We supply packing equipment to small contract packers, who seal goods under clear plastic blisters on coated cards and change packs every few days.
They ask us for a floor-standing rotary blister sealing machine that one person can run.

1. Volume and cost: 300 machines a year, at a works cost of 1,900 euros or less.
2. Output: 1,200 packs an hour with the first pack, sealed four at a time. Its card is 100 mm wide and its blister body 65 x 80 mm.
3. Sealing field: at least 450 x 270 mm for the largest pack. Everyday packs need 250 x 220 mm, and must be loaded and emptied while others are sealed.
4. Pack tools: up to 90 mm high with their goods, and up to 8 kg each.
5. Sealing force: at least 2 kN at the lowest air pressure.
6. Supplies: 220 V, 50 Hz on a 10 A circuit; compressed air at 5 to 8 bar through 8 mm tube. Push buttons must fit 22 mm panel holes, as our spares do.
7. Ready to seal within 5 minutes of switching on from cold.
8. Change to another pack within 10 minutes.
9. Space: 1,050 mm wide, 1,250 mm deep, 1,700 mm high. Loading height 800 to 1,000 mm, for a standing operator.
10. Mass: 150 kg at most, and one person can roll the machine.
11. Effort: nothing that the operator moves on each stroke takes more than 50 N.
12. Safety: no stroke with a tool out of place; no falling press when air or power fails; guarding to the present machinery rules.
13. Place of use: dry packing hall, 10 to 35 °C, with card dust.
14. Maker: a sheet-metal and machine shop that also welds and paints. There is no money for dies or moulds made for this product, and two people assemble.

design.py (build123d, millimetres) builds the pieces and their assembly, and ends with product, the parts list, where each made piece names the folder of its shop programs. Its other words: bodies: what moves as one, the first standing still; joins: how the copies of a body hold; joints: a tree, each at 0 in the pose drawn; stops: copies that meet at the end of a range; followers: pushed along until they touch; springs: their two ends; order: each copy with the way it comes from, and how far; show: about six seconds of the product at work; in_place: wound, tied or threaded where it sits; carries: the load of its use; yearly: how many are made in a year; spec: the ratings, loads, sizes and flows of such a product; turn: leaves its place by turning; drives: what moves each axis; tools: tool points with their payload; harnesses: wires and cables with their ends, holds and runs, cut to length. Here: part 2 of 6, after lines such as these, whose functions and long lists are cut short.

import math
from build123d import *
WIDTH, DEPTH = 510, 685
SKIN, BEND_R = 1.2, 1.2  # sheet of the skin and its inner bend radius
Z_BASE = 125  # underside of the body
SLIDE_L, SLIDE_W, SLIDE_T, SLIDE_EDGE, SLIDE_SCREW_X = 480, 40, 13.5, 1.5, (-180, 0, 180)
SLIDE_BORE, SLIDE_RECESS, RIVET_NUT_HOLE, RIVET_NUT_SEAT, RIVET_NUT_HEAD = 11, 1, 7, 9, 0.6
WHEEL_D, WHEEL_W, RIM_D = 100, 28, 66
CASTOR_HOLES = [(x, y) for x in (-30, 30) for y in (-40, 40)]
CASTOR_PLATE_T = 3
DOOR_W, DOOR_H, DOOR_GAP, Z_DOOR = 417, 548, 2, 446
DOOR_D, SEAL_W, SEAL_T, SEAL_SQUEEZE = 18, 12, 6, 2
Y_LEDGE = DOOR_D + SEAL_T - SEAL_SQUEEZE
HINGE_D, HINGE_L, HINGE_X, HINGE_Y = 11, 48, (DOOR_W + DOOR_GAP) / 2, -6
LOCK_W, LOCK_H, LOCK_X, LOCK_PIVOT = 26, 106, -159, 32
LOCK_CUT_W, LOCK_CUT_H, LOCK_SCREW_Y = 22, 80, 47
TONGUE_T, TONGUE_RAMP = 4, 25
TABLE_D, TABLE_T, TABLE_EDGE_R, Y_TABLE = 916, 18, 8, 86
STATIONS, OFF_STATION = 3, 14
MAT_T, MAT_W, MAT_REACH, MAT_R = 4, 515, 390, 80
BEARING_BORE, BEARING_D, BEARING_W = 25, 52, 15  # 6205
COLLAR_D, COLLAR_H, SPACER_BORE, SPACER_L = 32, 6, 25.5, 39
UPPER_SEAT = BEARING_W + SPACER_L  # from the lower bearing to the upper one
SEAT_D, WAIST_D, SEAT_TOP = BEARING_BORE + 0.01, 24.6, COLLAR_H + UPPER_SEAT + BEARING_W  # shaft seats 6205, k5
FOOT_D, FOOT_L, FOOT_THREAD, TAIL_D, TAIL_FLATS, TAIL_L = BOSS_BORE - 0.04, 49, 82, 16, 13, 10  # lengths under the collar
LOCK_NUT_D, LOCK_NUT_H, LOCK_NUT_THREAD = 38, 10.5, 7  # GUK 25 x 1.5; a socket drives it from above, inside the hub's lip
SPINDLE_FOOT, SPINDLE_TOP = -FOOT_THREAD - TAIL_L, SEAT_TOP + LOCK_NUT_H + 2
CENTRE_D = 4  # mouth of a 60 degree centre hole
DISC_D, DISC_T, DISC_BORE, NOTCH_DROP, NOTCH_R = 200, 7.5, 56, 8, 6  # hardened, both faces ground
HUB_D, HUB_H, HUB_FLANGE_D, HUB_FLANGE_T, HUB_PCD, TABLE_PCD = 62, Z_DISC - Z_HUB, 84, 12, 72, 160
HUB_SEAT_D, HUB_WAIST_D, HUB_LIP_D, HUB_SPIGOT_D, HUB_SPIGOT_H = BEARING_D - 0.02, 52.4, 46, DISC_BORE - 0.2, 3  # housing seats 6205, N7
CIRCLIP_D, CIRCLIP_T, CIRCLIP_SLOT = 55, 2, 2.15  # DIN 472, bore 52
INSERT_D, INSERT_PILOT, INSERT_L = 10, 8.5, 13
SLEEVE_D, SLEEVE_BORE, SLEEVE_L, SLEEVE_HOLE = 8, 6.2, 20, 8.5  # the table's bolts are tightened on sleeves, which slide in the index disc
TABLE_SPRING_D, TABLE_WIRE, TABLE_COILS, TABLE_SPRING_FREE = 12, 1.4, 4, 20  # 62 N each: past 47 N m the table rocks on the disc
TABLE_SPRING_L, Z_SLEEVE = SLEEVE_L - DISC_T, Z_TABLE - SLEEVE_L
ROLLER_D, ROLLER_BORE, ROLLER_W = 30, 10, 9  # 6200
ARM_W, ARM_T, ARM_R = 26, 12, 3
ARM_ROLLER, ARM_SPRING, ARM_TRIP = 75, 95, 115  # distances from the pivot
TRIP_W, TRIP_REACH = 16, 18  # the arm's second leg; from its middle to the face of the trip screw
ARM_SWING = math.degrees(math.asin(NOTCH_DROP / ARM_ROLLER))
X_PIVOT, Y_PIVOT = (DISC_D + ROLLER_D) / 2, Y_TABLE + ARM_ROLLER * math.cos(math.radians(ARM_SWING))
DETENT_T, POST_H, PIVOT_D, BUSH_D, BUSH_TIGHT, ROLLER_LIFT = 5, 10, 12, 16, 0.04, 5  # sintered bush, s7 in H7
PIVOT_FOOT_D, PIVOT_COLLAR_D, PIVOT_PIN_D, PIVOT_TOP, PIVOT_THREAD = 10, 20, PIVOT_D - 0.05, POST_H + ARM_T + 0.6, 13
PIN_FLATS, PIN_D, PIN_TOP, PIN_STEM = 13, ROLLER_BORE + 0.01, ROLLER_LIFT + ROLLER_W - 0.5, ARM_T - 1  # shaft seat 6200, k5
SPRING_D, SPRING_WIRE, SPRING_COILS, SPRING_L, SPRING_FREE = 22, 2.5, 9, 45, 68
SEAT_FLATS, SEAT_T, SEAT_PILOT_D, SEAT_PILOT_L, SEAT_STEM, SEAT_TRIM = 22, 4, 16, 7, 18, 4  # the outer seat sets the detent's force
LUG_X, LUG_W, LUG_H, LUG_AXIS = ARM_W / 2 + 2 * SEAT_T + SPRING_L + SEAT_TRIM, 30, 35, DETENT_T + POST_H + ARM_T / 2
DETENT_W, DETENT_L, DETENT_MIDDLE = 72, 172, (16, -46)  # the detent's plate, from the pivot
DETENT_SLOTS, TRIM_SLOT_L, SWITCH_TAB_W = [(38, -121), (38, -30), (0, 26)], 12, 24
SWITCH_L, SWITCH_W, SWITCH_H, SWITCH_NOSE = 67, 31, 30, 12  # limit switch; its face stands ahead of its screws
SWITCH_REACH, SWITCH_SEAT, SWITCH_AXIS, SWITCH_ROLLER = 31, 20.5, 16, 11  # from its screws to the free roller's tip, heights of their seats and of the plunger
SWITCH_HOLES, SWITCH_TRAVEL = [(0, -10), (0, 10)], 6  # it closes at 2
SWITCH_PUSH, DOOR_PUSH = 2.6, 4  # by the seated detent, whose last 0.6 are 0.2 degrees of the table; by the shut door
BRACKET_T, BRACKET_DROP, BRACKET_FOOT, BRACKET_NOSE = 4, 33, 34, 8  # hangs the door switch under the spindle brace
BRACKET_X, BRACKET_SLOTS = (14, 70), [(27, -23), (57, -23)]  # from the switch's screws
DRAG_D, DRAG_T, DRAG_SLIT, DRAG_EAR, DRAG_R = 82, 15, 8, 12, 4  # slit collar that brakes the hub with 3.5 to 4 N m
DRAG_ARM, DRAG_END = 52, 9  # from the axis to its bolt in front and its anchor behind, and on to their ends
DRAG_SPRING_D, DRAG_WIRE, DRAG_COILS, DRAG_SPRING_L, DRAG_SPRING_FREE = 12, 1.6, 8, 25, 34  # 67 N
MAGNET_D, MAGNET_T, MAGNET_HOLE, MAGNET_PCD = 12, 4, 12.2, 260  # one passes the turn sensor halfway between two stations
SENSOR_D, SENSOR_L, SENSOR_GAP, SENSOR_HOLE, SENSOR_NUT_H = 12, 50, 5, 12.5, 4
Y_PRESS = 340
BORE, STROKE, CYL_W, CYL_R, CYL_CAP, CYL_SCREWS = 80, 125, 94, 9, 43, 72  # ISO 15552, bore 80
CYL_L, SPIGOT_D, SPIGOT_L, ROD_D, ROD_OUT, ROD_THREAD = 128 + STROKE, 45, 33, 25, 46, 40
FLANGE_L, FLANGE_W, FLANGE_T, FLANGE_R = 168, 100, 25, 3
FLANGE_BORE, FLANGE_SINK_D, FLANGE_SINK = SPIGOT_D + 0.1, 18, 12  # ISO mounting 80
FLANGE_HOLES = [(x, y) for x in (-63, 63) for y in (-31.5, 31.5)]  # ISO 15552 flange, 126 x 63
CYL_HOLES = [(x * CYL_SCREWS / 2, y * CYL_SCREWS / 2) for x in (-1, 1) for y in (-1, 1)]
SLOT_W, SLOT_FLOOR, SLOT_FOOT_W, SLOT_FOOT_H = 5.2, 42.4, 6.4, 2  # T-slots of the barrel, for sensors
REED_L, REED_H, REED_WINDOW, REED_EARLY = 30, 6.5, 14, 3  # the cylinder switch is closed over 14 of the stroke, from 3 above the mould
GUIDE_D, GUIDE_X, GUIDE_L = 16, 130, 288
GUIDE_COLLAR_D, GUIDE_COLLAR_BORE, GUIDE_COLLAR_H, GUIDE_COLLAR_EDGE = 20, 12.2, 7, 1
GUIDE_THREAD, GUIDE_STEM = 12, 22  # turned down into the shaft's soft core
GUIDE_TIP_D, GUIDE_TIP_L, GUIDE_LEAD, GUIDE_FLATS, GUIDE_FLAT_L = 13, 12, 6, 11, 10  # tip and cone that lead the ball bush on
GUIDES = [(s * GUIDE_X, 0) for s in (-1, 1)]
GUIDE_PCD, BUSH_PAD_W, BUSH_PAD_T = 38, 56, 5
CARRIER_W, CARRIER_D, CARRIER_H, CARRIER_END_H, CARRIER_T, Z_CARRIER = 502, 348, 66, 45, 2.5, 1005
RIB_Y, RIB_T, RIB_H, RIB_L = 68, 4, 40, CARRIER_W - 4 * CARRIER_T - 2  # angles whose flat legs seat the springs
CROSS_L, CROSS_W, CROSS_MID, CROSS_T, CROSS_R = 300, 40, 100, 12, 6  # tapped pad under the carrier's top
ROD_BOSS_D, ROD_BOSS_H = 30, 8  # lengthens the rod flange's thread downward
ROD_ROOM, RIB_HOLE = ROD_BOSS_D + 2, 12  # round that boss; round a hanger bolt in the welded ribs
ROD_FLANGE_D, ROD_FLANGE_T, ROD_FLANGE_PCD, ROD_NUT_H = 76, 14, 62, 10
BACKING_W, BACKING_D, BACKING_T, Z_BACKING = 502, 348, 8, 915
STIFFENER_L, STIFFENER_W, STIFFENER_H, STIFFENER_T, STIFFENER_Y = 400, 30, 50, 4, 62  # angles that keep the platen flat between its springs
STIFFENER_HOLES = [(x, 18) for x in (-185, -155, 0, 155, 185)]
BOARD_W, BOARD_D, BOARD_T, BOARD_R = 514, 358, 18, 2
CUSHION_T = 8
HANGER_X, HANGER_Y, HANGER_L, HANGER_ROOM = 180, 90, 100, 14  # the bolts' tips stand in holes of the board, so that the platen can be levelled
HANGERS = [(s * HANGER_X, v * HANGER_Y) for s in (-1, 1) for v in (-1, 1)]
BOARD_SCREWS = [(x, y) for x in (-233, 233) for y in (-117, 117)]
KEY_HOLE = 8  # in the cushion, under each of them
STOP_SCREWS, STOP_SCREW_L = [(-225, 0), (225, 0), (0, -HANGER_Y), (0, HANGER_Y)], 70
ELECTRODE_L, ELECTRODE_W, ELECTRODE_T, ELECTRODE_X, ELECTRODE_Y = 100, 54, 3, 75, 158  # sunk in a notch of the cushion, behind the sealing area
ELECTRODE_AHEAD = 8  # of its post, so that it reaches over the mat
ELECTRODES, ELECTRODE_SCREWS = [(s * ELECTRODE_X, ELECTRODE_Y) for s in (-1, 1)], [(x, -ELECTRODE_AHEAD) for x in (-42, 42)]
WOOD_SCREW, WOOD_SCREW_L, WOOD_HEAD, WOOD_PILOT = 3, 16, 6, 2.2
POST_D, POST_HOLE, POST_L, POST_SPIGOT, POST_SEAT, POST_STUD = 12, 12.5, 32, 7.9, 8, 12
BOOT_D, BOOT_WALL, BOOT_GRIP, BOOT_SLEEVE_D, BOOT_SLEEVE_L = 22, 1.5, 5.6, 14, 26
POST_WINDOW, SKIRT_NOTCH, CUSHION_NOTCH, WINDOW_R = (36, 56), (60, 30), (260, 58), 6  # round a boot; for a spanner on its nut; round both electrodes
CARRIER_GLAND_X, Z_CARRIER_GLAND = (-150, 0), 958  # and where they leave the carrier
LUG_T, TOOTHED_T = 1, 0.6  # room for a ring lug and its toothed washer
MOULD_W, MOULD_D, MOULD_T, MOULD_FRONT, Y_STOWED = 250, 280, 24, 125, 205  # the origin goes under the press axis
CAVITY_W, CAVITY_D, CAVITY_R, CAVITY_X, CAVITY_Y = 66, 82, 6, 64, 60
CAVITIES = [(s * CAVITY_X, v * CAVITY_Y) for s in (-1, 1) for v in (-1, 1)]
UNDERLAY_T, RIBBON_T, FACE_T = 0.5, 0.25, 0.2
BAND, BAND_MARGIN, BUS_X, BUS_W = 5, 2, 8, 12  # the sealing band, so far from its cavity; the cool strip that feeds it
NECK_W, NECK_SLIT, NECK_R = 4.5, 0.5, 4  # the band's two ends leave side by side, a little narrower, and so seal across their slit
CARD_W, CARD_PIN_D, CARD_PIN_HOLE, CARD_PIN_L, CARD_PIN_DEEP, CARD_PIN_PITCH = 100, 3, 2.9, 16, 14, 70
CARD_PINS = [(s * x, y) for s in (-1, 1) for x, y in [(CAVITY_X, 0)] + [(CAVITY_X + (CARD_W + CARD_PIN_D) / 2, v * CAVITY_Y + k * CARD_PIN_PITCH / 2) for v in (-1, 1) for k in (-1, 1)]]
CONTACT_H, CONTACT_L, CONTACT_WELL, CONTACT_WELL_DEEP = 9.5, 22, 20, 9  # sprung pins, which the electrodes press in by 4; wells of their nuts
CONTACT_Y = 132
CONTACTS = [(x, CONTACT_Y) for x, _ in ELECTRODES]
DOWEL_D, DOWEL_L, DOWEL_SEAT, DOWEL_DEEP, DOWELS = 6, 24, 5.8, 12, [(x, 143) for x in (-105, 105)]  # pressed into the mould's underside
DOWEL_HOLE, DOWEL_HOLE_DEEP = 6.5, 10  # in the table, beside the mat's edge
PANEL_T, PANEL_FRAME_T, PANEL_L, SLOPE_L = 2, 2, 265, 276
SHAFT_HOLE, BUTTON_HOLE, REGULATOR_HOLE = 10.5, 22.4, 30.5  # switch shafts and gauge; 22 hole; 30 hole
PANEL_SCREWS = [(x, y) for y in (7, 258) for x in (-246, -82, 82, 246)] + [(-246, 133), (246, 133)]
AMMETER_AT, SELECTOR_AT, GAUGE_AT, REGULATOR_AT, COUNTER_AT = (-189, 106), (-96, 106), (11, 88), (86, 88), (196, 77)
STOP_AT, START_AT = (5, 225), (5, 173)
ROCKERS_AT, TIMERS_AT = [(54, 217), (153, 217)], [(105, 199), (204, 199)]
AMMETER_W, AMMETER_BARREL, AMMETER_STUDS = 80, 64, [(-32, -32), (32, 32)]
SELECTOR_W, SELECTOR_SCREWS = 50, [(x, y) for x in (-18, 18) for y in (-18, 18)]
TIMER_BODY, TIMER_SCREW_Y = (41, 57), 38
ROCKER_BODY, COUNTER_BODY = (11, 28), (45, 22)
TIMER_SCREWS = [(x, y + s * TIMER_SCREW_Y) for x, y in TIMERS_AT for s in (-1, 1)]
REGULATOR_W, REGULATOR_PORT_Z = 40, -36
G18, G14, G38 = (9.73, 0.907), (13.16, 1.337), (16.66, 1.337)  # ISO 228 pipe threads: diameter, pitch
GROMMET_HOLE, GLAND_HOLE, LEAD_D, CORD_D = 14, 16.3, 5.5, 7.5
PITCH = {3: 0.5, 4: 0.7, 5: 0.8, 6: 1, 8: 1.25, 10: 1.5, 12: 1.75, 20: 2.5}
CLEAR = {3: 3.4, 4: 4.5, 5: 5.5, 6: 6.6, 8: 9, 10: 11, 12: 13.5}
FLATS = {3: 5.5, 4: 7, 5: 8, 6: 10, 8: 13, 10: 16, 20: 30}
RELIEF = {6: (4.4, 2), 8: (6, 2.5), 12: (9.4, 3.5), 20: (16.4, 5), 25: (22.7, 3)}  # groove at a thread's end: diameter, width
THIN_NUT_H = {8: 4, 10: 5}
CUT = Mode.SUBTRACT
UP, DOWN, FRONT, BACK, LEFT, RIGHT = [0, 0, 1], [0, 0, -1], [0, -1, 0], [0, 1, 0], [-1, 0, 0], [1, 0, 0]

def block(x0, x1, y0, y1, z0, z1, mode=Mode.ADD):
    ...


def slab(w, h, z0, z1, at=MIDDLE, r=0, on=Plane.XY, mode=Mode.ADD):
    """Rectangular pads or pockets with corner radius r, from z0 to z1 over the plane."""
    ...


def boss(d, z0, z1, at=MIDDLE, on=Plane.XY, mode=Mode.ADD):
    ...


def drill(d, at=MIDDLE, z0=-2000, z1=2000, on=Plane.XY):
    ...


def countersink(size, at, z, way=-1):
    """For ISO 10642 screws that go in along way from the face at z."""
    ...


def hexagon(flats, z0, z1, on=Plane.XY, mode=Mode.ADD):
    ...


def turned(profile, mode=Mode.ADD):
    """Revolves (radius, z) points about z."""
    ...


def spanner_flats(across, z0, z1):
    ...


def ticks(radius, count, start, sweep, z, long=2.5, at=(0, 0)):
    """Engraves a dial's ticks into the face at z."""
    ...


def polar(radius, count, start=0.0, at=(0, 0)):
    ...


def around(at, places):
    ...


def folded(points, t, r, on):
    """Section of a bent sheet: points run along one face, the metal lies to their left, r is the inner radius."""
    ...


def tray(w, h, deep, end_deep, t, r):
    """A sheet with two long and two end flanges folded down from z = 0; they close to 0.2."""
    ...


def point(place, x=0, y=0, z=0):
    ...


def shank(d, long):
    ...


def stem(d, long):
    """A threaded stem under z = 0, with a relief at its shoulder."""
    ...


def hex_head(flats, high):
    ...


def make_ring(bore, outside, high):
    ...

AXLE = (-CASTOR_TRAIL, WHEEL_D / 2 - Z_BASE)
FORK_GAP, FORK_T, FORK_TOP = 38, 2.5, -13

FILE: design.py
BRAKE_PIVOT, BRAKE_PIN, BRAKE_L, BRAKE_W, BRAKE_SWING = (-38, -21.5), 4, 62, 30, 12  # pedals of the rear castors


def make_castor_plate():
    with BuildPart() as plate:
        slab(80, 100, -CASTOR_PLATE_T, 0, r=8)
        drill(CLEAR[8], CASTOR_HOLES)
        under = FORK_TOP - FORK_T - 0.1
        turned([(0, -CASTOR_PLATE_T), (23, -CASTOR_PLATE_T), (29, -7.9), (6, -7.9), (6, under), (9, under), (6, under - 3), (0, under - 3)])  # upper race, king pin
    return plate.part


def make_castor_fork(braked=False):
    half = FORK_GAP / 2 + FORK_T
    with BuildPart() as fork:
        extrude(folded([(half, -Z_BASE), (half, FORK_TOP), (-half, FORK_TOP), (-half, -Z_BASE)], FORK_T, 3, Plane.YZ), amount=60, both=True)
        with BuildSketch(Plane.XZ):
            Polygon((AXLE[0] - 12, FORK_TOP), (AXLE[0] - 12, AXLE[1] - 11), (AXLE[0] + 17, AXLE[1] - 11), (27, FORK_TOP), align=None)
            fillet(vertices().group_by(Axis.Y)[0], 11)
        extrude(amount=half, both=True, mode=Mode.INTERSECT)
        for s in (-1, 1):  # pressed rib down each leg, axle's head and nut
            leg = Plane((AXLE[0], s * half, AXLE[1]), (-s, 0, 0), (0, s, 0))
            slab(20, 66, 0, 1.5, [(0, 24)], r=8, on=leg)
            hexagon(13, 1.5, 7, leg)
        boss(8, -half - 9, half + 9, [AXLE], Plane.XZ)
        turned([(0, FORK_TOP), (31, FORK_TOP), (29, -8), (0, -8)])  # lower race
        drill(12.2, z0=FORK_TOP - FORK_T)
        if braked:
            drill(BRAKE_PIN + 0.1, [BRAKE_PIVOT], on=Plane.XZ)
    return fork.part


def make_castor_brake():
    """About its pin; trodden down, its shoe bites the tyre."""
    with BuildPart() as pedal:
        slab(BRAKE_L, BRAKE_W, -FORK_T / 2, FORK_T / 2, [(-BRAKE_L / 2, 0)], r=6)
        slab(FORK_T, WHEEL_W / 2, -7, 0, [(-23, 0)])
        boss(BRAKE_PIN + 2, 0.2 - FORK_GAP / 2, FORK_GAP / 2 - 0.2, on=Plane.XZ)
        boss(BRAKE_PIN, -FORK_GAP / 2 - FORK_T, FORK_GAP / 2 + FORK_T, on=Plane.XZ)
    return pedal.part


def make_castor_wheel():
    r, w, hub = RIM_D / 2, WHEEL_W / 2, FORK_GAP / 2 - 0.2
    half = [(4.1, hub), (9, hub), (11, w - 2), (r - 8, w - 6), (r - 5, w - 6), (r - 4, w), (r, w)]
    with BuildPart() as wheel:
        turned(half + [(a, -z) for a, z in half[::-1]])
    return wheel.part


def make_castor_tyre():
    with BuildPart() as tyre:
        boss(WHEEL_D, -WHEEL_W / 2, WHEEL_W / 2)
        fillet(tyre.edges().filter_by(GeomType.CIRCLE), 7)
        drill(RIM_D)
    return tyre.part


# ---------------------------------------------------------------- door
def make_door():
    with BuildPart() as door:
        tray(DOOR_W, DOOR_H, DOOR_D, DOOR_D, SKIN, BEND_R)
        slab(LOCK_CUT_W, LOCK_CUT_H, -SKIN, 0, [(LOCK_X, 0)], mode=CUT)
        drill(CLEAR[3], [(LOCK_X, s * LOCK_SCREW_Y) for s in (-1, 1)])
    return door.part


def hinge_half(s):
    """Barrel with its welding leaf; s = 1 is the frame's half, below the joint."""
    boss(HINGE_D, 0, -s * HINGE_L / 2)
    block(0, s * 8, -HINGE_Y - 3, -HINGE_Y, -s * 1, -s * HINGE_L / 2)


def make_hinge_pin():
    with BuildPart() as half:
        hinge_half(1)
        turned([(0, 0), (3, 0), (3, 15), (2, 16), (0, 16)])
    return half.part


def make_hinge_socket():
    with BuildPart() as half:
        hinge_half(-1)
        drill(6.15, z0=0, z1=18)
    return half.part


def make_lock_case():
    with BuildPart() as case:
        slab(LOCK_W, LOCK_H, 0, 5, r=1.5)
        chamfer(case.edges().group_by(Axis.Z)[-1], 1)
        slab(LOCK_CUT_W - 0.4, LOCK_CUT_H - 0.4, -Y_LEDGE - SKIN, 0)
        slab(19, 58, 2, 5, [(0, 12.5)], r=1, mode=CUT)  # bed of the handle
        slab(16, 14, 1, 5, [(0, -26.5)], mode=CUT)  # well of the release button
        slab(12, 11, 1, 5, [(0, -26.5)], r=1)
        drill(10.1, [(0, LOCK_PIVOT)])
        drill(3, [(0, s * LOCK_SCREW_Y) for s in (-1, 1)], 0, 4.4)
    return case.part


def make_lock_cam():
    """Spindle and tongue; the tongue's ramps ride up behind the door stop and draw the door onto its seal."""
    back = -Y_LEDGE - SKIN - 0.05
    with BuildPart() as cam:
        boss(10, back, 1)
        with BuildSketch(Plane.XY.offset(back - TONGUE_T / 2)) as tongue:
            with Locations((-20, 0)):
                RectangleRounded(56, 16, 6)
        extrude(tongue.sketch, amount=-TONGUE_T / 2)
        extrude(tongue.sketch, amount=TONGUE_T / 2, taper=90 - TONGUE_RAMP)
        block(-3, 3, -2, 2, 1, 4.6)
        boss(1.6, -7.5, 7.5, [(0, 3.6)], Plane.YZ)
    return cam.part


def make_lock_handle():
    with BuildPart() as handle:
        slab(16, 50, 2, 5.6, [(0, -22.5)], r=1)
        block(-3.1, 3.1, -3.5, 3, 2, 6, CUT)
        with BuildSketch(Plane.YZ):  # heel, which lets it lift
            Polygon((0, 2), (2.6, 2), (2.6, 4.3), align=None)
        extrude(amount=8, both=True, mode=CUT)
        drill(1.7, [(0, 3.6)], on=Plane.YZ)
        boss(11, 5.6, 6.2, [(0, -38)])  # key barrel
        slab(1.4, 7, 4, 6.2, [(0, -38)], mode=CUT)
    return handle.part


# ---------------------------------------------------------------- table and index
def table_screws():
    return polar(TABLE_PCD / 2, 2 * STATIONS, 30)


def hub_screws():
    return polar(HUB_PCD / 2, 2 * STATIONS)


def magnets():
    return polar(MAGNET_PCD / 2, STATIONS)


def dowel_holes():
    return [point(Rot(0, 0, k * 360 / STATIONS), x, Y_PRESS - Y_TABLE + y)[:2] for k in range(STATIONS) for x, y in DOWELS]


def make_table():
    with BuildPart() as table:
        boss(TABLE_D, 0, TABLE_T)
        fillet(table.edges().filter_by(GeomType.CIRCLE), TABLE_EDGE_R)
        drill(INSERT_PILOT, table_screws(), 0, INSERT_L + 1)
        drill(MAGNET_HOLE, magnets(), 0, MAGNET_T)
        drill(DOWEL_HOLE, dowel_holes(), TABLE_T - DOWEL_HOLE_DEEP, TABLE_T)
    return table.part


def make_table_spring():
    return make_ring(TABLE_SPRING_D - 2 * TABLE_WIRE, TABLE_SPRING_D, TABLE_SPRING_L)


def make_mat():
    with BuildPart() as mat:
        with BuildSketch():
            with PolarLocations(MAT_REACH / 2, STATIONS, 90):
                RectangleRounded(MAT_REACH, MAT_W, MAT_R)
        extrude(amount=MAT_T)
    return mat.part


def make_slide():
    with BuildPart() as slide:
        slab(SLIDE_L, SLIDE_W, 0, SLIDE_T)
        chamfer(slide.edges().group_by(Axis.Z)[-1], SLIDE_EDGE)
        holes = [(x, 0) for x in SLIDE_SCREW_X]
        drill(CLEAR[5], holes)
        drill(SLIDE_BORE, holes, SLIDE_T / 2, SLIDE_T)
        drill(RIVET_NUT_SEAT, holes, 0, SLIDE_RECESS)
    return slide.part


def spindle_foot():
    """(radius, z) from the tail up to the collar: tail, M20, the fit in the boss."""
    tail, foot, collar = TAIL_D / 2, FOOT_D / 2, COLLAR_D / 2
    return [(tail - 1, SPINDLE_FOOT), (tail, SPINDLE_FOOT + 1), (tail, -FOOT_THREAD), (10, 10 - tail - FOOT_THREAD), (10, -FOOT_L),
            (foot - 0.5, -FOOT_L), (foot, 1 - FOOT_L), (foot, 0), (collar - 0.5, 0), (collar, 0.5)]


def spindle_head():
    """(radius, z) from the top down to the collar: M25 x 1.5, two bearing seats with a waist between them."""
    seat, waist, collar, lower, upper = SEAT_D / 2, WAIST_D / 2, COLLAR_D / 2, COLLAR_H + BEARING_W, COLLAR_H + UPPER_SEAT
    return [(BEARING_BORE / 2 - 1.2, SPINDLE_TOP), (BEARING_BORE / 2, SPINDLE_TOP - 1.2), (BEARING_BORE / 2, SEAT_TOP), (seat, SEAT_TOP - 1), (seat, upper),
            (waist, upper - 1), (waist, lower + 1), (seat, lower), (seat, COLLAR_H), (collar - 0.5, COLLAR_H), (collar, COLLAR_H - 0.5)]


SPINDLE_RELIEFS = {20: -FOOT_L - RELIEF[20][1], 25: SEAT_TOP - 2}  # their lower edges


def make_spindle():
    with BuildPart() as spindle:
        mouth, deep = CENTRE_D / 2, CENTRE_D / 2 / math.tan(math.radians(30))
        turned([(0, SPINDLE_FOOT + deep), (mouth, SPINDLE_FOOT), *spindle_foot(), *spindle_head()[::-1], (mouth, SPINDLE_TOP), (0, SPINDLE_TOP - deep)])
        for d, z in SPINDLE_RELIEFS.items():
            neck, wide = RELIEF[d]
            turned([(neck / 2, z), (COLLAR_D, z), (COLLAR_D, z + wide), (neck / 2, z + wide)], CUT)
        spanner_flats(TAIL_FLATS, SPINDLE_FOOT, SPINDLE_FOOT + TAIL_L - 1)
    return spindle.part


def make_bearing_spacer():
    with BuildPart() as spacer:
        boss(COLLAR_D, 0, SPACER_L)
        drill(SPACER_BORE)
        chamfer(spacer.edges().filter_by(GeomType.CIRCLE), 0.5)
    return spacer.part


def make_circlip():
    outer, lug, back, hole, gap = CIRCLIP_D / 2, 6.7, 4.7, 2.5, 7.6
    with BuildPart() as ring:  # sprung into its groove
        with BuildSketch():
            Circle(outer)
            with Locations((0, -0.2 * back)):
                Circle(outer - 0.8 * back, mode=CUT)
            with Locations((0, lug / 2 - outer)):
                Rectangle(gap + 4 * hole, lug)
            Circle(outer, mode=Mode.INTERSECT)
            Rectangle(gap, outer, align=(Align.CENTER, Align.MAX), mode=CUT)
        extrude(amount=CIRCLIP_T)
        drill(hole, [(s * (gap / 2 + hole), lug / 2 + 0.5 - outer) for s in (-1, 1)])
    return ring.part


def make_lock_nut():
    with BuildPart() as nut:  # locked by its nylon ring
        boss(LOCK_NUT_D, 0, LOCK_NUT_THREAD)
        with PolarLocations(LOCK_NUT_D / 2, 4):
            Box(4, 5, 20, mode=CUT)
        boss(LOCK_NUT_D - 5, LOCK_NUT_THREAD, LOCK_NUT_H)
        drill(BEARING_BORE)
    return nut.part


def hub_bore():
    """(radius, z) from below: the lower bearing's seat, a waist, the located bearing's seat, the lip that carries the table."""
    seat, waist, lip, shoulder = HUB_SEAT_D / 2, HUB_WAIST_D / 2, HUB_LIP_D / 2, UPPER_SEAT + BEARING_W
    return [(seat + 0.5, 0), (seat, 1.5), (seat, BEARING_W + 1), (waist, BEARING_W + 2), (waist, UPPER_SEAT - 9), (seat, UPPER_SEAT - 8),
            (seat, shoulder), (lip, shoulder), (lip, HUB_H + HUB_SPIGOT_H)]


def make_hub():
    with BuildPart() as hub:
        boss(HUB_D, 0, HUB_H)
        boss(HUB_FLANGE_D, HUB_H - HUB_FLANGE_T, HUB_H)
        boss(HUB_SPIGOT_D, HUB_H, HUB_H + HUB_SPIGOT_H)
        rims = hub.edges().filter_by(GeomType.CIRCLE)
        chamfer(rims.group_by(Axis.Z)[0] + rims.group_by(Axis.Z)[-1] + rims.group_by(SortBy.RADIUS)[-1], 0.5)
        turned([(0, 0), *hub_bore(), (0, HUB_H + HUB_SPIGOT_H)], CUT)
        drill(CIRCLIP_D, z0=UPPER_SEAT - CIRCLIP_SLOT, z1=UPPER_SEAT)
        drill(5, hub_screws())
    return hub.part


def disc_outline():
    apex = X_PIVOT - NOTCH_DROP - ROLLER_D / 2 * math.sqrt(2)  # of the 90 degree notch
    with BuildSketch(mode=Mode.PRIVATE) as outline:
        Circle(DISC_D / 2)
        with PolarLocations(apex, STATIONS):
            Polygon((0, 0), (30, -30), (30, 30), align=None, mode=CUT)
        fillet(outline.vertices(), NOTCH_R)
    return outline.sketch


def make_index_disc():
    with BuildPart() as disc:
        extrude(disc_outline(), amount=DISC_T)
        drill(DISC_BORE)
        countersink(5, hub_screws(), DISC_T)
        drill(SLEEVE_HOLE, table_screws())
    return disc.part


def make_drag_collar():
    """A spring on the bolt through its ears draws it onto the hub."""
    reach = DRAG_ARM + DRAG_END
    with BuildPart() as collar:
        with BuildSketch() as outline:
            Circle(DRAG_D / 2)
            Rectangle(DRAG_SLIT + 2 * DRAG_EAR, reach, align=(Align.CENTER, Align.MAX))
            Rectangle(2 * DRAG_END, reach, align=(Align.CENTER, Align.MIN))
            fillet([v for v in outline.vertices() if abs(v.Y) > 1 and abs(v.Y) < DRAG_ARM], DRAG_R)
            Circle(HUB_D / 2, mode=CUT)
            Rectangle(DRAG_SLIT, reach, align=(Align.CENTER, Align.MAX), mode=CUT)
        extrude(amount=DRAG_T)
        drill(CLEAR[5], [(0, DRAG_ARM)])
        drill(CLEAR[6], [(-DRAG_ARM, DRAG_T / 2)], on=Plane.YZ)
    return collar.part


def make_drag_spring():
    return make_ring(DRAG_SPRING_D - 2 * DRAG_WIRE, DRAG_SPRING_D, DRAG_SPRING_L)


def make_magnet():
    with BuildPart() as magnet:
        boss(MAGNET_D, 0, MAGNET_T)
    return magnet.part


def make_turn_sensor():
    with BuildPart() as barrel:  # its face is z = 0
        shank(SENSOR_D, SENSOR_L)
    return barrel.part


def make_sensor_nut():
    with BuildPart() as nut:
        hex_head(17, SENSOR_NUT_H)
        drill(SENSOR_D)
    return nut.part


SEATED_ROLLER = Vector(ARM_TRIP, -TRIP_REACH - SWITCH_ROLLER / 2).rotate(Axis.Z, -ARM_SWING)  # of the table switch, on station
SWITCH_AT = (SEATED_ROLLER.X, SEATED_ROLLER.Y + SWITCH_ROLLER / 2 + SWITCH_PUSH - SWITCH_REACH)


def switch_screws():
    return around(SWITCH_AT, [(y, x) for x, y in SWITCH_HOLES])


def make_detent_plate():
    """About the arm's pivot; its slots trim where the table stops, by a spanner under the table; the table switch moves with it."""
    with BuildPart() as plate:
        slab(DETENT_W, DETENT_L, 0, DETENT_T, [DETENT_MIDDLE], r=DETENT_T)
        reach = SWITCH_AT[0] + SWITCH_W / 2 + 2
        slab(reach, SWITCH_TAB_W, 0, DETENT_T, [(reach / 2, SWITCH_AT[1])], r=DETENT_T)
        extrude(folded([(0, 0), (LUG_X + DETENT_T, 0), (LUG_X + DETENT_T, LUG_H)], DETENT_T, DETENT_T, Plane.XZ.offset(ARM_SPRING)), amount=LUG_W / 2, both=True)
        with BuildSketch():
            with Locations(*DETENT_SLOTS):
                SlotOverall(TRIM_SLOT_L, CLEAR[5], rotation=90)
        extrude(amount=DETENT_T, mode=CUT)
        drill(4, switch_screws())
        drill(PIVOT_FOOT_D + 0.2)
        drill(6, [(-ARM_SPRING, LUG_AXIS)], on=Plane.YZ)
    return plate.part


def make_pivot_post():
    with BuildPart() as post:  # its foot is plug welded from below
        boss(PIVOT_FOOT_D, 1 - DETENT_T, 0)
        boss(PIVOT_COLLAR_D, 0, POST_H)
        boss(PIVOT_PIN_D, POST_H, PIVOT_TOP)
        chamfer(post.edges().sort_by(Axis.Z)[-1], 0.5)
        drill(6, z0=PIVOT_TOP - PIVOT_THREAD)
        drill(6 - PITCH[6], z0=PIVOT_TOP - PIVOT_THREAD - 3 * PITCH[6])
    return post.part


def make_detent_arm():
    """A bell crank: the long leg's screw presses the table switch only when the roller has seated."""
    with BuildPart() as lever:
        with BuildSketch():
            with Locations((0, -ARM_SPRING / 2)):
                SlotCenterToCenter(ARM_SPRING, ARM_W, rotation=90)
            with Locations((0, -ARM_SPRING)):
                RectangleRounded(ARM_W, ARM_W, ARM_R)
            RectangleRounded(ARM_TRIP + TRIP_W / 2, TRIP_W, ARM_R, align=(Align.MIN, Align.CENTER))
        extrude(amount=ARM_T)
        drill(BUSH_D)
        drill(8, [(0, -ARM_ROLLER)])
        drill(6, [(-ARM_SPRING, ARM_T / 2)], on=Plane.YZ)
        drill(6, [(ARM_TRIP, ARM_T / 2)], on=Plane.XZ)
    return lever.part


def make_roller_pin():
    with BuildPart() as pin:
        hexagon(PIN_FLATS, 0, ROLLER_LIFT)
        boss(PIN_D, ROLLER_LIFT, PIN_TOP)
        chamfer(pin.edges().sort_by(Axis.Z)[-1], 0.5)
        stem(8, PIN_STEM)
    return pin.part


def make_spring_seat():
    with BuildPart() as seat:
        hexagon(SEAT_FLATS, 0, SEAT_T)
        boss(SEAT_PILOT_D, SEAT_T, SEAT_T + SEAT_PILOT_L)
        chamfer(seat.edges().sort_by(Axis.Z)[-1], 2)
        stem(6, SEAT_STEM)
    return seat.part


def make_detent_spring():
    return make_ring(SPRING_D - 2 * SPRING_WIRE, SPRING_D, SPRING_L)


def make_door_switch_bracket():
    """In the axes of its switch, which lies on z = 0; the slots set how far the shut door presses it."""
    half, (start, stop) = SWITCH_W / 2 + 2, BRACKET_X
    with BuildPart() as bracket:
        extrude(folded([(BRACKET_DROP, -BRACKET_FOOT), (BRACKET_DROP, 0), (-half, 0)], BRACKET_T, BRACKET_T, Plane.YZ.offset(start)), amount=stop - start, dir=RIGHT)
        slab(stop + BRACKET_NOSE, 2 * half, -BRACKET_T, 0, [((stop - BRACKET_NOSE) / 2, 0)], r=BRACKET_T)
        with BuildSketch(Plane.XZ.offset(-BRACKET_DROP)):
            with Locations(*BRACKET_SLOTS):
                SlotOverall(TRIM_SLOT_L, CLEAR[4])
        extrude(amount=BRACKET_T, mode=CUT)
        drill(4, SWITCH_HOLES)
    return bracket.part


def make_limit_switch():
    """The plunger points to -x, the screws lie on x = 0."""
    with BuildPart() as body:
        slab(SWITCH_L, SWITCH_W, 0, SWITCH_H, [(SWITCH_L / 2 - SWITCH_NOSE, 0)], r=2)
        slab(43, SWITCH_W - 3, SWITCH_H - 0.5, SWITCH_H, [(30.5, 0)], mode=CUT)  # lid
        drill(4.3, SWITCH_HOLES)
        drill(8, SWITCH_HOLES, SWITCH_SEAT, SWITCH_H)
        drill(8.2, [(0, SWITCH_AXIS)], -SWITCH_NOSE, 3.5, Plane.YZ)
    return body.part


def make_switch_plunger():
    axle = SWITCH_ROLLER / 2 - SWITCH_REACH
    with BuildPart() as plunger:  # with its roller
        boss(8, axle, -3, [(0, SWITCH_AXIS)], Plane.YZ)
        boss(SWITCH_ROLLER, SWITCH_AXIS - 2, SWITCH_AXIS + 2, [(axle, 0)])
    return plunger.part


# ---------------------------------------------------------------- press
CYL_PORT_Z = (-CYL_CAP / 2, CYL_CAP / 2 - CYL_L)


def make_cylinder():
    """Front face on z = 0, the rod toward +z, the ports toward +y."""
    with BuildPart() as body:
        slab(CYL_W - 3, CYL_W - 3, CYL_CAP - CYL_L, -CYL_CAP, r=11)
        slab(SLOT_W, SLOT_W, CYL_CAP - CYL_L, -CYL_CAP, polar(SLOT_FLOOR + SLOT_W / 2, 4), mode=CUT)
        with Locations((0, 0, -CYL_L / 2)), PolarLocations(SLOT_FLOOR + SLOT_FOOT_H / 2, 4):
            Box(SLOT_FOOT_H, SLOT_FOOT_W, CYL_L - 2 * CYL_CAP, mode=CUT)
        slab(CYL_W, CYL_W, -CYL_CAP, 0, r=CYL_R)
        slab(CYL_W, CYL_W, -CYL_L, CYL_CAP - CYL_L, r=CYL_R)
        boss(SPIGOT_D, -CYL_L - 4, SPIGOT_L)
        drill(BORE, z0=CYL_CAP - CYL_L, z1=-CYL_CAP)
        drill(ROD_D + 0.2, z0=-CYL_CAP)
        drill(10, CYL_HOLES, -16, 0)
        drill(10, CYL_HOLES, -CYL_L, 16 - CYL_L)
        drill(G38[0], [(0, z) for z in CYL_PORT_Z], -CYL_W / 2, 10 - CYL_W / 2, Plane.XZ)
        drill(8, [(0, z) for z in CYL_PORT_Z], -CYL_W / 2, -24, Plane.XZ)  # passages to the two chambers
        drill(7, [(0, 30)], CYL_PORT_Z[1], CYL_PORT_Z[0])
        drill(6, [(22, z) for z in CYL_PORT_Z], -CYL_W / 2, 1.5 - CYL_W / 2, Plane.XZ)  # cushion screws
    return body.part


def make_piston_rod():
    """Drawn fully in."""
    with BuildPart() as rod:
        boss(BORE - 0.2, CYL_CAP - CYL_L, -CYL_CAP - STROKE)
        boss(ROD_D, -CYL_CAP - STROKE, ROD_OUT)
        slab(22, ROD_D, ROD_OUT - 7, ROD_OUT, [(-22, 0), (22, 0)], mode=CUT)  # spanner flats
        boss(20, ROD_OUT, ROD_OUT + ROD_THREAD)  # rod thread M20 x 1.5
        chamfer(rod.edges().sort_by(Axis.Z)[-1], 1)
    return rod.part


def make_cylinder_switch():
    """Its ribs snap in behind the lips of a T-slot, and its screw locks them against these; the lead leaves toward +x."""
    with BuildPart() as switch:
        slab(REED_L, SLOT_W - 0.2, 0, REED_H)
        slab(REED_L, SLOT_FOOT_W - 0.1, 0, SLOT_FOOT_H)
        drill(3, [(4 - REED_L / 2, 0)], REED_H - 1, REED_H)
    return switch.part


def make_cylinder_flange():
    with BuildPart() as flange:
        slab(FLANGE_L, FLANGE_W, 0, FLANGE_T, r=FLANGE_R)
        drill(FLANGE_BORE)
        drill(CLEAR[10], CYL_HOLES)
        drill(FLANGE_SINK_D, CYL_HOLES, 0, FLANGE_SINK)
        drill(10, FLANGE_HOLES)
    return flange.part


def make_guide_bush():
    with BuildPart() as bush:  # LM16 long, round flange
        boss(48, 0, 6)
        boss(28, 6, 70)
        drill(GUIDE_D + 0.04)
        drill(CLEAR[4], polar(GUIDE_PCD / 2, 4, 45))
    return bush.part

def guide_tip():
    """(radius, z) from the top: the tip with the flats, and the cone."""
    r = GUIDE_TIP_D / 2
    return [(r - 0.5, GUIDE_L), (r, GUIDE_L - 0.5), (r, GUIDE_L - GUIDE_TIP_L), (GUIDE_D / 2, GUIDE_L - GUIDE_TIP_L - GUIDE_LEAD)]


def make_guide_rod():
    with BuildPart() as rod:  # linear shaft 16 g6, chromed and ground as sold
        turned([(0, GUIDE_L), *guide_tip(), (GUIDE_D / 2, 0), (0, 0)])
        stem(GUIDE_THREAD, GUIDE_STEM)
        spanner_flats(GUIDE_FLATS, GUIDE_L - GUIDE_FLAT_L, GUIDE_L)
    return rod.part


def make_guide_collar():
    with BuildPart() as collar:
        boss(GUIDE_COLLAR_D, 0, GUIDE_COLLAR_H)
        chamfer(collar.edges().sort_by(Axis.Z)[-1], GUIDE_COLLAR_EDGE)
        drill(GUIDE_COLLAR_BORE)
    return collar.part


def rod_flange_screws():
    return polar(ROD_FLANGE_PCD / 2, 4)


def make_rod_flange():
    with BuildPart() as flange:
        boss(ROD_FLANGE_D, 0, ROD_FLANGE_T)
        chamfer(flange.edges().filter_by(GeomType.CIRCLE), 0.5)
        boss(ROD_BOSS_D, -ROD_BOSS_H, 0)
        chamfer(flange.edges().sort_by(Axis.Z)[0], 0.5)
        drill(20)  # rod end M20 x 1.5
        drill(CLEAR[6], rod_flange_screws())
    return flange.part


def make_carrier():
    with BuildPart() as carrier:
        tray(CARRIER_W, CARRIER_D, CARRIER_H, CARRIER_END_H, CARRIER_T, CARRIER_T)
        drill(ROD_ROOM)
        drill(CLEAR[6], rod_flange_screws())
        drill(CLEAR[GUIDE_THREAD], GUIDES)
        drill(CLEAR[10], HANGERS)
        drill(CLEAR[8], STOP_SCREWS)
        drill(GLAND_HOLE, [(x, Z_CARRIER_GLAND - Z_CARRIER) for x in CARRIER_GLAND_X], -CARRIER_D, 0, Plane.XZ)
        slab(*SKIRT_NOTCH, -CARRIER_D, 0, [(x, SKIRT_NOTCH[1] / 2 - CARRIER_H) for x, _ in ELECTRODES], on=Plane.XZ, mode=CUT)
    return carrier.part


def make_carrier_rib():
    """An angle; the holed leg, on y = 0, lies under the carrier's top."""
    with BuildPart() as rib:
        block(-RIB_L / 2, RIB_L / 2, 0, RIB_T, 0, RIB_H)
        block(-RIB_L / 2, RIB_L / 2, 0, RIB_H, 0, RIB_T)
        drill(RIB_HOLE, [(s * HANGER_X, HANGER_Y - RIB_Y) for s in (-1, 1)], on=Plane.XZ)
        drill(CLEAR[8], [(0, HANGER_Y - RIB_Y)], on=Plane.XZ)
    return rib.part


def make_carrier_pad():
    with BuildPart() as pad:
        slab(CROSS_L, CROSS_W, -CROSS_T, 0, r=CROSS_R)
        slab(CROSS_MID, 2 * RIB_Y, -CROSS_T, 0)
        drill(ROD_ROOM)
        drill(6, rod_flange_screws())
        drill(GUIDE_THREAD, GUIDES)
    return pad.part


def stiffener_screws():
    return [(x, s * (STIFFENER_Y - y)) for s in (-1, 1) for x, y in STIFFENER_HOLES]


def make_backing_plate():
    with BuildPart() as plate:
        slab(BACKING_W, BACKING_D, 0, BACKING_T, r=2)
        drill(10, HANGERS)
        drill(CLEAR[6], BOARD_SCREWS)
        drill(5, stiffener_screws())
        slab(*POST_WINDOW, 0, BACKING_T, ELECTRODES, r=WINDOW_R, mode=CUT)
    return plate.part


def make_platen_stiffener():
    with BuildPart() as stiffener:
        block(-STIFFENER_L / 2, STIFFENER_L / 2, 0, STIFFENER_T, 0, STIFFENER_H)
        block(-STIFFENER_L / 2, STIFFENER_L / 2, 0, STIFFENER_W, 0, STIFFENER_T)
        drill(CLEAR[5], STIFFENER_HOLES)
    return stiffener.part


def electrode_screws():
    return [p for at in ELECTRODES for p in around(at, ELECTRODE_SCREWS)]


def make_insulating_board():
    with BuildPart() as board:
        slab(BOARD_W, BOARD_D, 0, BOARD_T, r=BOARD_R)
        countersink(6, BOARD_SCREWS, 0, 1)
        drill(HANGER_ROOM, HANGERS)
        drill(POST_HOLE, ELECTRODES)
        drill(WOOD_PILOT, electrode_screws(), 0, WOOD_SCREW_L - ELECTRODE_T + 1)
    return board.part


def make_cushion():
    with BuildPart() as cushion:
        slab(BOARD_W, BOARD_D, 0, CUSHION_T, r=BOARD_R)
        slab(CUSHION_NOTCH[0], 2 * CUSHION_NOTCH[1], 0, CUSHION_T, [(0, BOARD_D / 2)], r=BOARD_R, mode=CUT)
        drill(KEY_HOLE, BOARD_SCREWS)
    return cushion.part


def make_electrode():
    with BuildPart() as electrode:
        slab(ELECTRODE_L, ELECTRODE_W, 0, ELECTRODE_T, [(0, -ELECTRODE_AHEAD)], r=3)
        drill(POST_SEAT)
        with Locations(*[Location((x, y, 0), (180, 0, 0)) for x, y in ELECTRODE_SCREWS]):
            CounterSinkHole(CLEAR[WOOD_SCREW] / 2, WOOD_HEAD / 2, counter_sink_angle=90)
    return electrode.part


def make_electrode_post():
    """Its spigot is brazed into the electrode; the lead's lug is clamped on its shoulder."""
    with BuildPart() as post:
        boss(POST_D, 0, POST_L)
        boss(POST_SPIGOT, POST_L, POST_L + ELECTRODE_T)
        stem(6, POST_STUD)
    return post.part


def make_terminal_boot():
    """Pushed onto the stud, whose shoulder is z = 0; the lead leaves toward +x."""
    top, foot, lead = POST_STUD + BOOT_WALL, BOARD_T - POST_L, [(0, LUG_T / 2)]
    with BuildPart() as boot:
        boss(BOOT_D, foot, top)
        fillet(boot.edges().sort_by(Axis.Z)[-1], 2)
        boss(BOOT_SLEEVE_D, 0, BOOT_SLEEVE_L, lead, Plane.YZ)
        drill(BOOT_D - 2 * BOOT_WALL, z0=foot, z1=POST_STUD - 4)
        drill(BOOT_SLEEVE_D - 2 * BOOT_WALL, lead, 0, BOOT_SLEEVE_L, Plane.YZ)
        drill(BOOT_GRIP, z1=POST_STUD)
    return boot.part


# ---------------------------------------------------------------- trial mould
def mould_layer(thick, pin_hole):
    slab(MOULD_W, MOULD_D, 0, thick, [(0, MOULD_D / 2 - MOULD_FRONT)], r=CAVITY_R)
    slab(CAVITY_W, CAVITY_D, 0, thick, CAVITIES, r=CAVITY_R, mode=CUT)
    drill(pin_hole, CARD_PINS, thick - CARD_PIN_DEEP, thick)


def make_mould_board():
    with BuildPart() as board:
        mould_layer(MOULD_T, CARD_PIN_HOLE)
        drill(CLEAR[8], CONTACTS)
        drill(CONTACT_WELL, CONTACTS, 0, CONTACT_WELL_DEEP)
        drill(CONTACT_WELL, CONTACTS, MOULD_T + UNDERLAY_T - THIN_NUT_H[8], MOULD_T)
        drill(DOWEL_SEAT, DOWELS, 0, DOWEL_DEEP)
    return board.part


def make_underlay():
    with BuildPart() as sheet:
        mould_layer(UNDERLAY_T, CLEAR[CARD_PIN_D])
        drill(CONTACT_WELL, CONTACTS)
    return sheet.part


def make_heating_ribbon():
    """One strip round the four cavities in turn: 1.35 ohm; on the highest tap 32 A, and 17 W a square centimetre of band."""
    inner, outer = ((CAVITY_W + 2 * grow, CAVITY_D + 2 * grow, CAVITY_R + grow) for grow in (BAND_MARGIN, BAND_MARGIN + BAND))
    rows, foot, beside = (-CAVITY_Y, CAVITY_Y), -CAVITY_Y - 2 * BUS_W, (Align.MIN, Align.CENTER)
    near, far, head = BUS_X - BUS_W / 2, BUS_X + BUS_W / 2, CONTACT_Y - BUS_W / 2
    with BuildPart() as ribbon:
        with BuildSketch() as strip:
            Polygon((0, foot), (far, foot), (far, head), (ELECTRODE_X, head), (ELECTRODE_X, head + BUS_W), (near, head + BUS_W), (near, foot + BUS_W), (0, foot + BUS_W), align=None)
            with Locations(CONTACTS[1]):
                Circle(CONTACT_WELL / 2)
                Circle(CLEAR[8] / 2, mode=CUT)
            with Locations(*[(BUS_X, y) for y in rows]):
                Rectangle(CAVITY_X - BUS_X, 2 * NECK_W + NECK_SLIT, align=beside)
            with Locations(*[(CAVITY_X, y) for y in rows]):
                RectangleRounded(*outer)
                RectangleRounded(*inner, mode=CUT)
            fillet([v for v in strip.vertices() if abs(abs(v.Y) - CAVITY_Y) < BAND], NECK_R)
            with Locations(*[(0, y) for y in rows]):
                Rectangle(CAVITY_X, NECK_SLIT, align=beside, mode=CUT)
            mirror(about=Plane.YZ)
        extrude(amount=RIBBON_T, dir=UP)
    return ribbon.part


def make_face_sheet():
    with BuildPart() as sheet:
        mould_layer(FACE_T, CLEAR[CARD_PIN_D])
        drill(CONTACT_WELL, CONTACTS)
    return sheet.part


def make_pin(d, long):
    with BuildPart() as pin:
        boss(d, 0, long)
        chamfer(pin.edges().filter_by(GeomType.CIRCLE), 0.1 * d)
    return pin.part


def make_contact_pin():
    with BuildPart() as pin:
        shank(8, CONTACT_L)
        hexagon(FLATS[8], 0, 2.5)
        boss(6, 2.5, CONTACT_H)
        fillet(pin.edges().sort_by(Axis.Z)[-1], 1)
    return pin.part


# ---------------------------------------------------------------- panel and its instruments: z = 0 is the panel's face
def make_panel():
    with BuildPart() as panel:
        block(-WIDTH / 2, WIDTH / 2, 0, PANEL_L, -PANEL_T, 0)
        drill(CLEAR[4], PANEL_SCREWS + around(SELECTOR_AT, SELECTOR_SCREWS))
        drill(CLEAR[3], TIMER_SCREWS + around(AMMETER_AT, AMMETER_STUDS))
        drill(AMMETER_BARREL + 1, [AMMETER_AT])
        drill(SHAFT_HOLE, [SELECTOR_AT, GAUGE_AT])
        drill(REGULATOR_HOLE, [REGULATOR_AT])
        drill(BUTTON_HOLE, [STOP_AT, START_AT])
        for (w, h), places in ((TIMER_BODY, TIMERS_AT), (ROCKER_BODY, ROCKERS_AT), (COUNTER_BODY, [COUNTER_AT])):
            slab(w + 0.4, h + 0.4, -PANEL_T, 0, places, mode=CUT)
    return panel.part


METER_PIVOT, METER_SCREWS = (0, -23), [(-34, -8), (34, -8)]


def make_ammeter():
    with BuildPart() as case:
        slab(AMMETER_W, AMMETER_W, 0, 11, r=2)
        slab(AMMETER_W - 4, 64, 6, 11, [(0, 6)], mode=CUT)
        ticks(47, 21, 52, 76, 6, 4, METER_PIVOT)
        boss(22, 6, 8.5, [(0, -15)])
        drill(7, [METER_PIVOT], 3, 11)
        drill(2.5, METER_SCREWS, 2, 6)
        boss(AMMETER_BARREL, -38, 0)
        boss(3, -12, 0, AMMETER_STUDS)
        boss(5, -48, -38, [(-16, 0), (16, 0)])
    return case.part


def make_ammeter_glass():
    with BuildPart() as glass:
        slab(AMMETER_W, AMMETER_W, 11, 12, r=2)
        drill(7.4, [METER_PIVOT])
        slab(AMMETER_W - 6, 1, 12, 12.6, [(0, -30), (0, -33), (0, -36)])  # ribs along its foot
    return glass.part


def make_ammeter_needle():
    with BuildPart() as needle:
        boss(7, 3, 13, [METER_PIVOT])  # zero adjuster
        slab(7, 1, 12, 13, [METER_PIVOT], mode=CUT)
        with Locations(Pos(*METER_PIVOT, 9) * Rot(0, 0, 128) * Pos(24, 0)):
            Box(48, 0.6, 0.4)
    return needle.part


def make_ammeter_dial_screw():
    with BuildPart() as screw:
        boss(5.5, 6, 8)
        boss(2.5, 2.5, 6)
        slab(5.5, 0.8, 7.2, 8, mode=CUT)
    return screw.part


def make_selector():
    with BuildPart() as body:
        slab(44, 44, -20, -PANEL_T, r=3)
        boss(43, -42, -20)
        drill(4, SELECTOR_SCREWS, -14, 0)
        drill(6.1, z0=-15)
        drill(9.1, z0=-15, z1=-12)
    return body.part


def make_selector_frame():
    with BuildPart() as frame:
        slab(SELECTOR_W, SELECTOR_W, 0, 6, r=5)
        slab(SELECTOR_W - 4, SELECTOR_W - 4, 5, 6, r=4, mode=CUT)
        countersink(4, SELECTOR_SCREWS, 5)
        drill(10)
    return frame.part


def make_selector_dial():
    with BuildPart() as dial:
        slab(SELECTOR_W - 4, SELECTOR_W - 4, 5, 6, r=4)
        drill(10)
        ticks(19, 5, 90, -180, 6)
    return dial.part


def make_selector_knob():
    with BuildPart() as knob:
        with BuildSketch(Plane.XY.offset(6.2)):
            Polygon((-5, -17), (5, -17), (4, 12), (0, 18), (-4, 12), align=None)
        extrude(amount=19)
        fillet(knob.edges().group_by(Axis.Z)[-1], 1.5)
        turned([(0, -14.9), (4.5, -14.9), (4.5, -12.1), (3, -12.1), (3, 6.2), (14.5, 6.2), (13.5, 13), (0, 13)])
    return knob.part


def make_gauge():
    with BuildPart() as case:
        turned([(0, -12), (G18[0] / 2, -12), (G18[0] / 2, 0), (18, 0), (20, 2), (20, 20), (0, 20)])  # G1/8 male
        drill(3, z1=-2)
        drill(2, z0=16)
    return case.part


def make_gauge_dial():
    with BuildPart() as dial:
        boss(36, 20, 21)
        ticks(15.5, 21, -45, 270, 21)
        drill(2.4)
    return dial.part


def make_gauge_needle():
    with BuildPart() as needle:
        boss(2, 16, 21.5)
        boss(4, 21.5, 23)
        with Locations(Pos(0, 0, 22.4) * Rot(0, 0, 218) * Pos(3, 0)):
            Box(24, 1, 0.4)
    return needle.part


def make_gauge_bezel():
    with BuildPart() as bezel:
        turned([(18, 20), (20, 20), (20, 17), (21, 17), (21, 24), (20, 25), (18, 25)])
    return bezel.part


def make_gauge_glass():
    with BuildPart() as glass:
        boss(36, 23.6, 24.6)
    return glass.part


def make_regulator():
    half = REGULATOR_W / 2
    with BuildPart() as body:
        slab(REGULATOR_W, REGULATOR_W, -54, -PANEL_T, r=5)
        boss(30, -PANEL_T, 9)
        boss(24, 9, 17)
        boss(8, 17, 27)
        boss(12, 27, 30)
        for s in (-1, 1):
            drill(G14[0], [(0, REGULATOR_PORT_Z)], s * half, s * (half - 10), Plane.YZ)
        drill(G18[0], [(0, REGULATOR_PORT_Z)], half - 9, half, Plane.XZ)
        drill(6, [(0, REGULATOR_PORT_Z)], on=Plane.YZ)
        drill(3, [(0, REGULATOR_PORT_Z)], 0, half, Plane.XZ)
    return body.part


def make_regulator_nut():
    with BuildPart() as nut:
        boss(39, 0, 6)
        drill(3, polar(20.2, 12))
        drill(30)
    return nut.part


def make_regulator_knob():
    with BuildPart() as knob:
        turned([(4.1, 17.1), (14, 17.1), (13.5, 36), (12, 38), (0, 38), (0, 30.1), (6.1, 30.1), (6.1, 26.9), (4.1, 26.9)])
        drill(2.4, polar(14.2, 16), 22, 38)
    return knob.part


BUTTON_TABS = {"stop": [(-5, 0), (5, 0)], "start": [(x, y) for y in (-4.2, 4.2) for x in (-5, 5)]}


def make_button_body(tabs):
    with BuildPart() as body:  # 22 device
        turned([(0, -40), (9.5, -40), (9.5, -16), (11, -16), (11, 0), (14.5, 0), (14.5, 8), (13.5, 10), (12.1, 10), (12.1, 3), (4.1, 3), (4.1, -4), (6.1, -4), (6.1, -9), (0, -9)])
        slab(0.8, 4.8, -47, -40, tabs)
    return body.part


def make_button_cap():
    with BuildPart() as cap:
        turned([(0, -6), (6, -6), (6, -4), (4, -4), (4, 6), (12, 6), (12, 17), (0, 17)])
        fillet(cap.edges().filter_by(GeomType.CIRCLE).sort_by(Axis.Z)[-1], 5)
    return cap.part


def make_button_nut():
    with BuildPart() as nut:
        hex_head(26, 4)
        drill(22)
    return nut.part


def barbs(w, h):
    """Two catches that snap out behind the panel."""
    slab(w / 2, h + 1.4, -PANEL_T - 3, -PANEL_T)


def make_rocker_case():
    with BuildPart() as case:
        slab(14, 32, 0, 2, r=1)
        slab(*ROCKER_BODY, -20, 0)
        barbs(*ROCKER_BODY)
        slab(8.4, 22, -6, 2, mode=CUT)
        drill(2.1, [(0, -1)], -5, 5, Plane.YZ)
        slab(6.3, 0.8, -28, -20, [(0, -9), (0, 0), (0, 9)])
    return case.part


def make_rocker():
    with BuildPart() as rocker:
        with BuildSketch(Plane.YZ):
            Polygon((-10, -3), (10, -3), (9, 5.5), (0, 3), (-9.5, 2.5), align=None)
        extrude(amount=4, both=True)
        boss(2, -4.9, 4.9, [(0, -1)], Plane.YZ)
    return rocker.part


TIMER_DIAL, TIMER_RANGE, TIMER_LAMPS = (0, 3), (-16, 21), [(15, 21), (15, -23)]


def timer_spigot(mode):
    """The face's spigot and the catches that hold it in the case."""
    slab(36, 52, -5, 3, mode=mode)
    slab(37.4, 30, -5, -3, mode=mode)


def make_timer():
    with BuildPart() as timer:
        slab(57, 87, 0, 3, r=3)
        slab(*TIMER_BODY, -75, 0)
        timer_spigot(CUT)
        drill(CLEAR[3], [(0, s * TIMER_SCREW_Y) for s in (-1, 1)])
    return timer.part


def make_timer_face():
    with BuildPart() as face:
        slab(42, 57, 3, 12, r=1.5)
        ticks(16.5, 11, -45, 270, 12, at=TIMER_DIAL)
        timer_spigot(Mode.ADD)
        drill(6.1, [TIMER_DIAL], 3)
        drill(9.1, [TIMER_DIAL], 3, 6)
        drill(4.5, [TIMER_RANGE], 11)  # slotted range switch
        slab(4, 0.8, 10, 11, [TIMER_RANGE], mode=CUT)
        slab(6, 4, 10, 12, TIMER_LAMPS, r=0.5, mode=CUT)
        slab(8, 6, 9, 10, TIMER_LAMPS, mode=CUT)
    return face.part


def make_timer_knob():
    with BuildPart() as knob:
        turned([(0, 3.1), (4.5, 3.1), (4.5, 5.9), (3, 5.9), (3, 12.1), (14, 12.1), (14, 14), (11.5, 15), (11, 21), (0, 21)])
        drill(1.6, polar(11.6, 18), 16, 21)
        slab(0.8, 8, 20.6, 21, [(0, 5)], mode=CUT)
    return knob.part


def make_timer_lamp():
    with BuildPart() as lamp:
        slab(6, 4, 10, 13, r=0.5)
        slab(8, 6, 9, 10)  # its rim lies behind the face
    return lamp.part


def make_counter():
    with BuildPart() as counter:
        slab(49, 29, 0, 3, r=1)
        slab(*COUNTER_BODY, -45, 0)
        barbs(*COUNTER_BODY)
        slab(29, 10, 1.5, 3, [(1.5, 0)], mode=CUT)
        boss(4, 3, 4, [(-18, -9)])  # reset key
    return counter.part
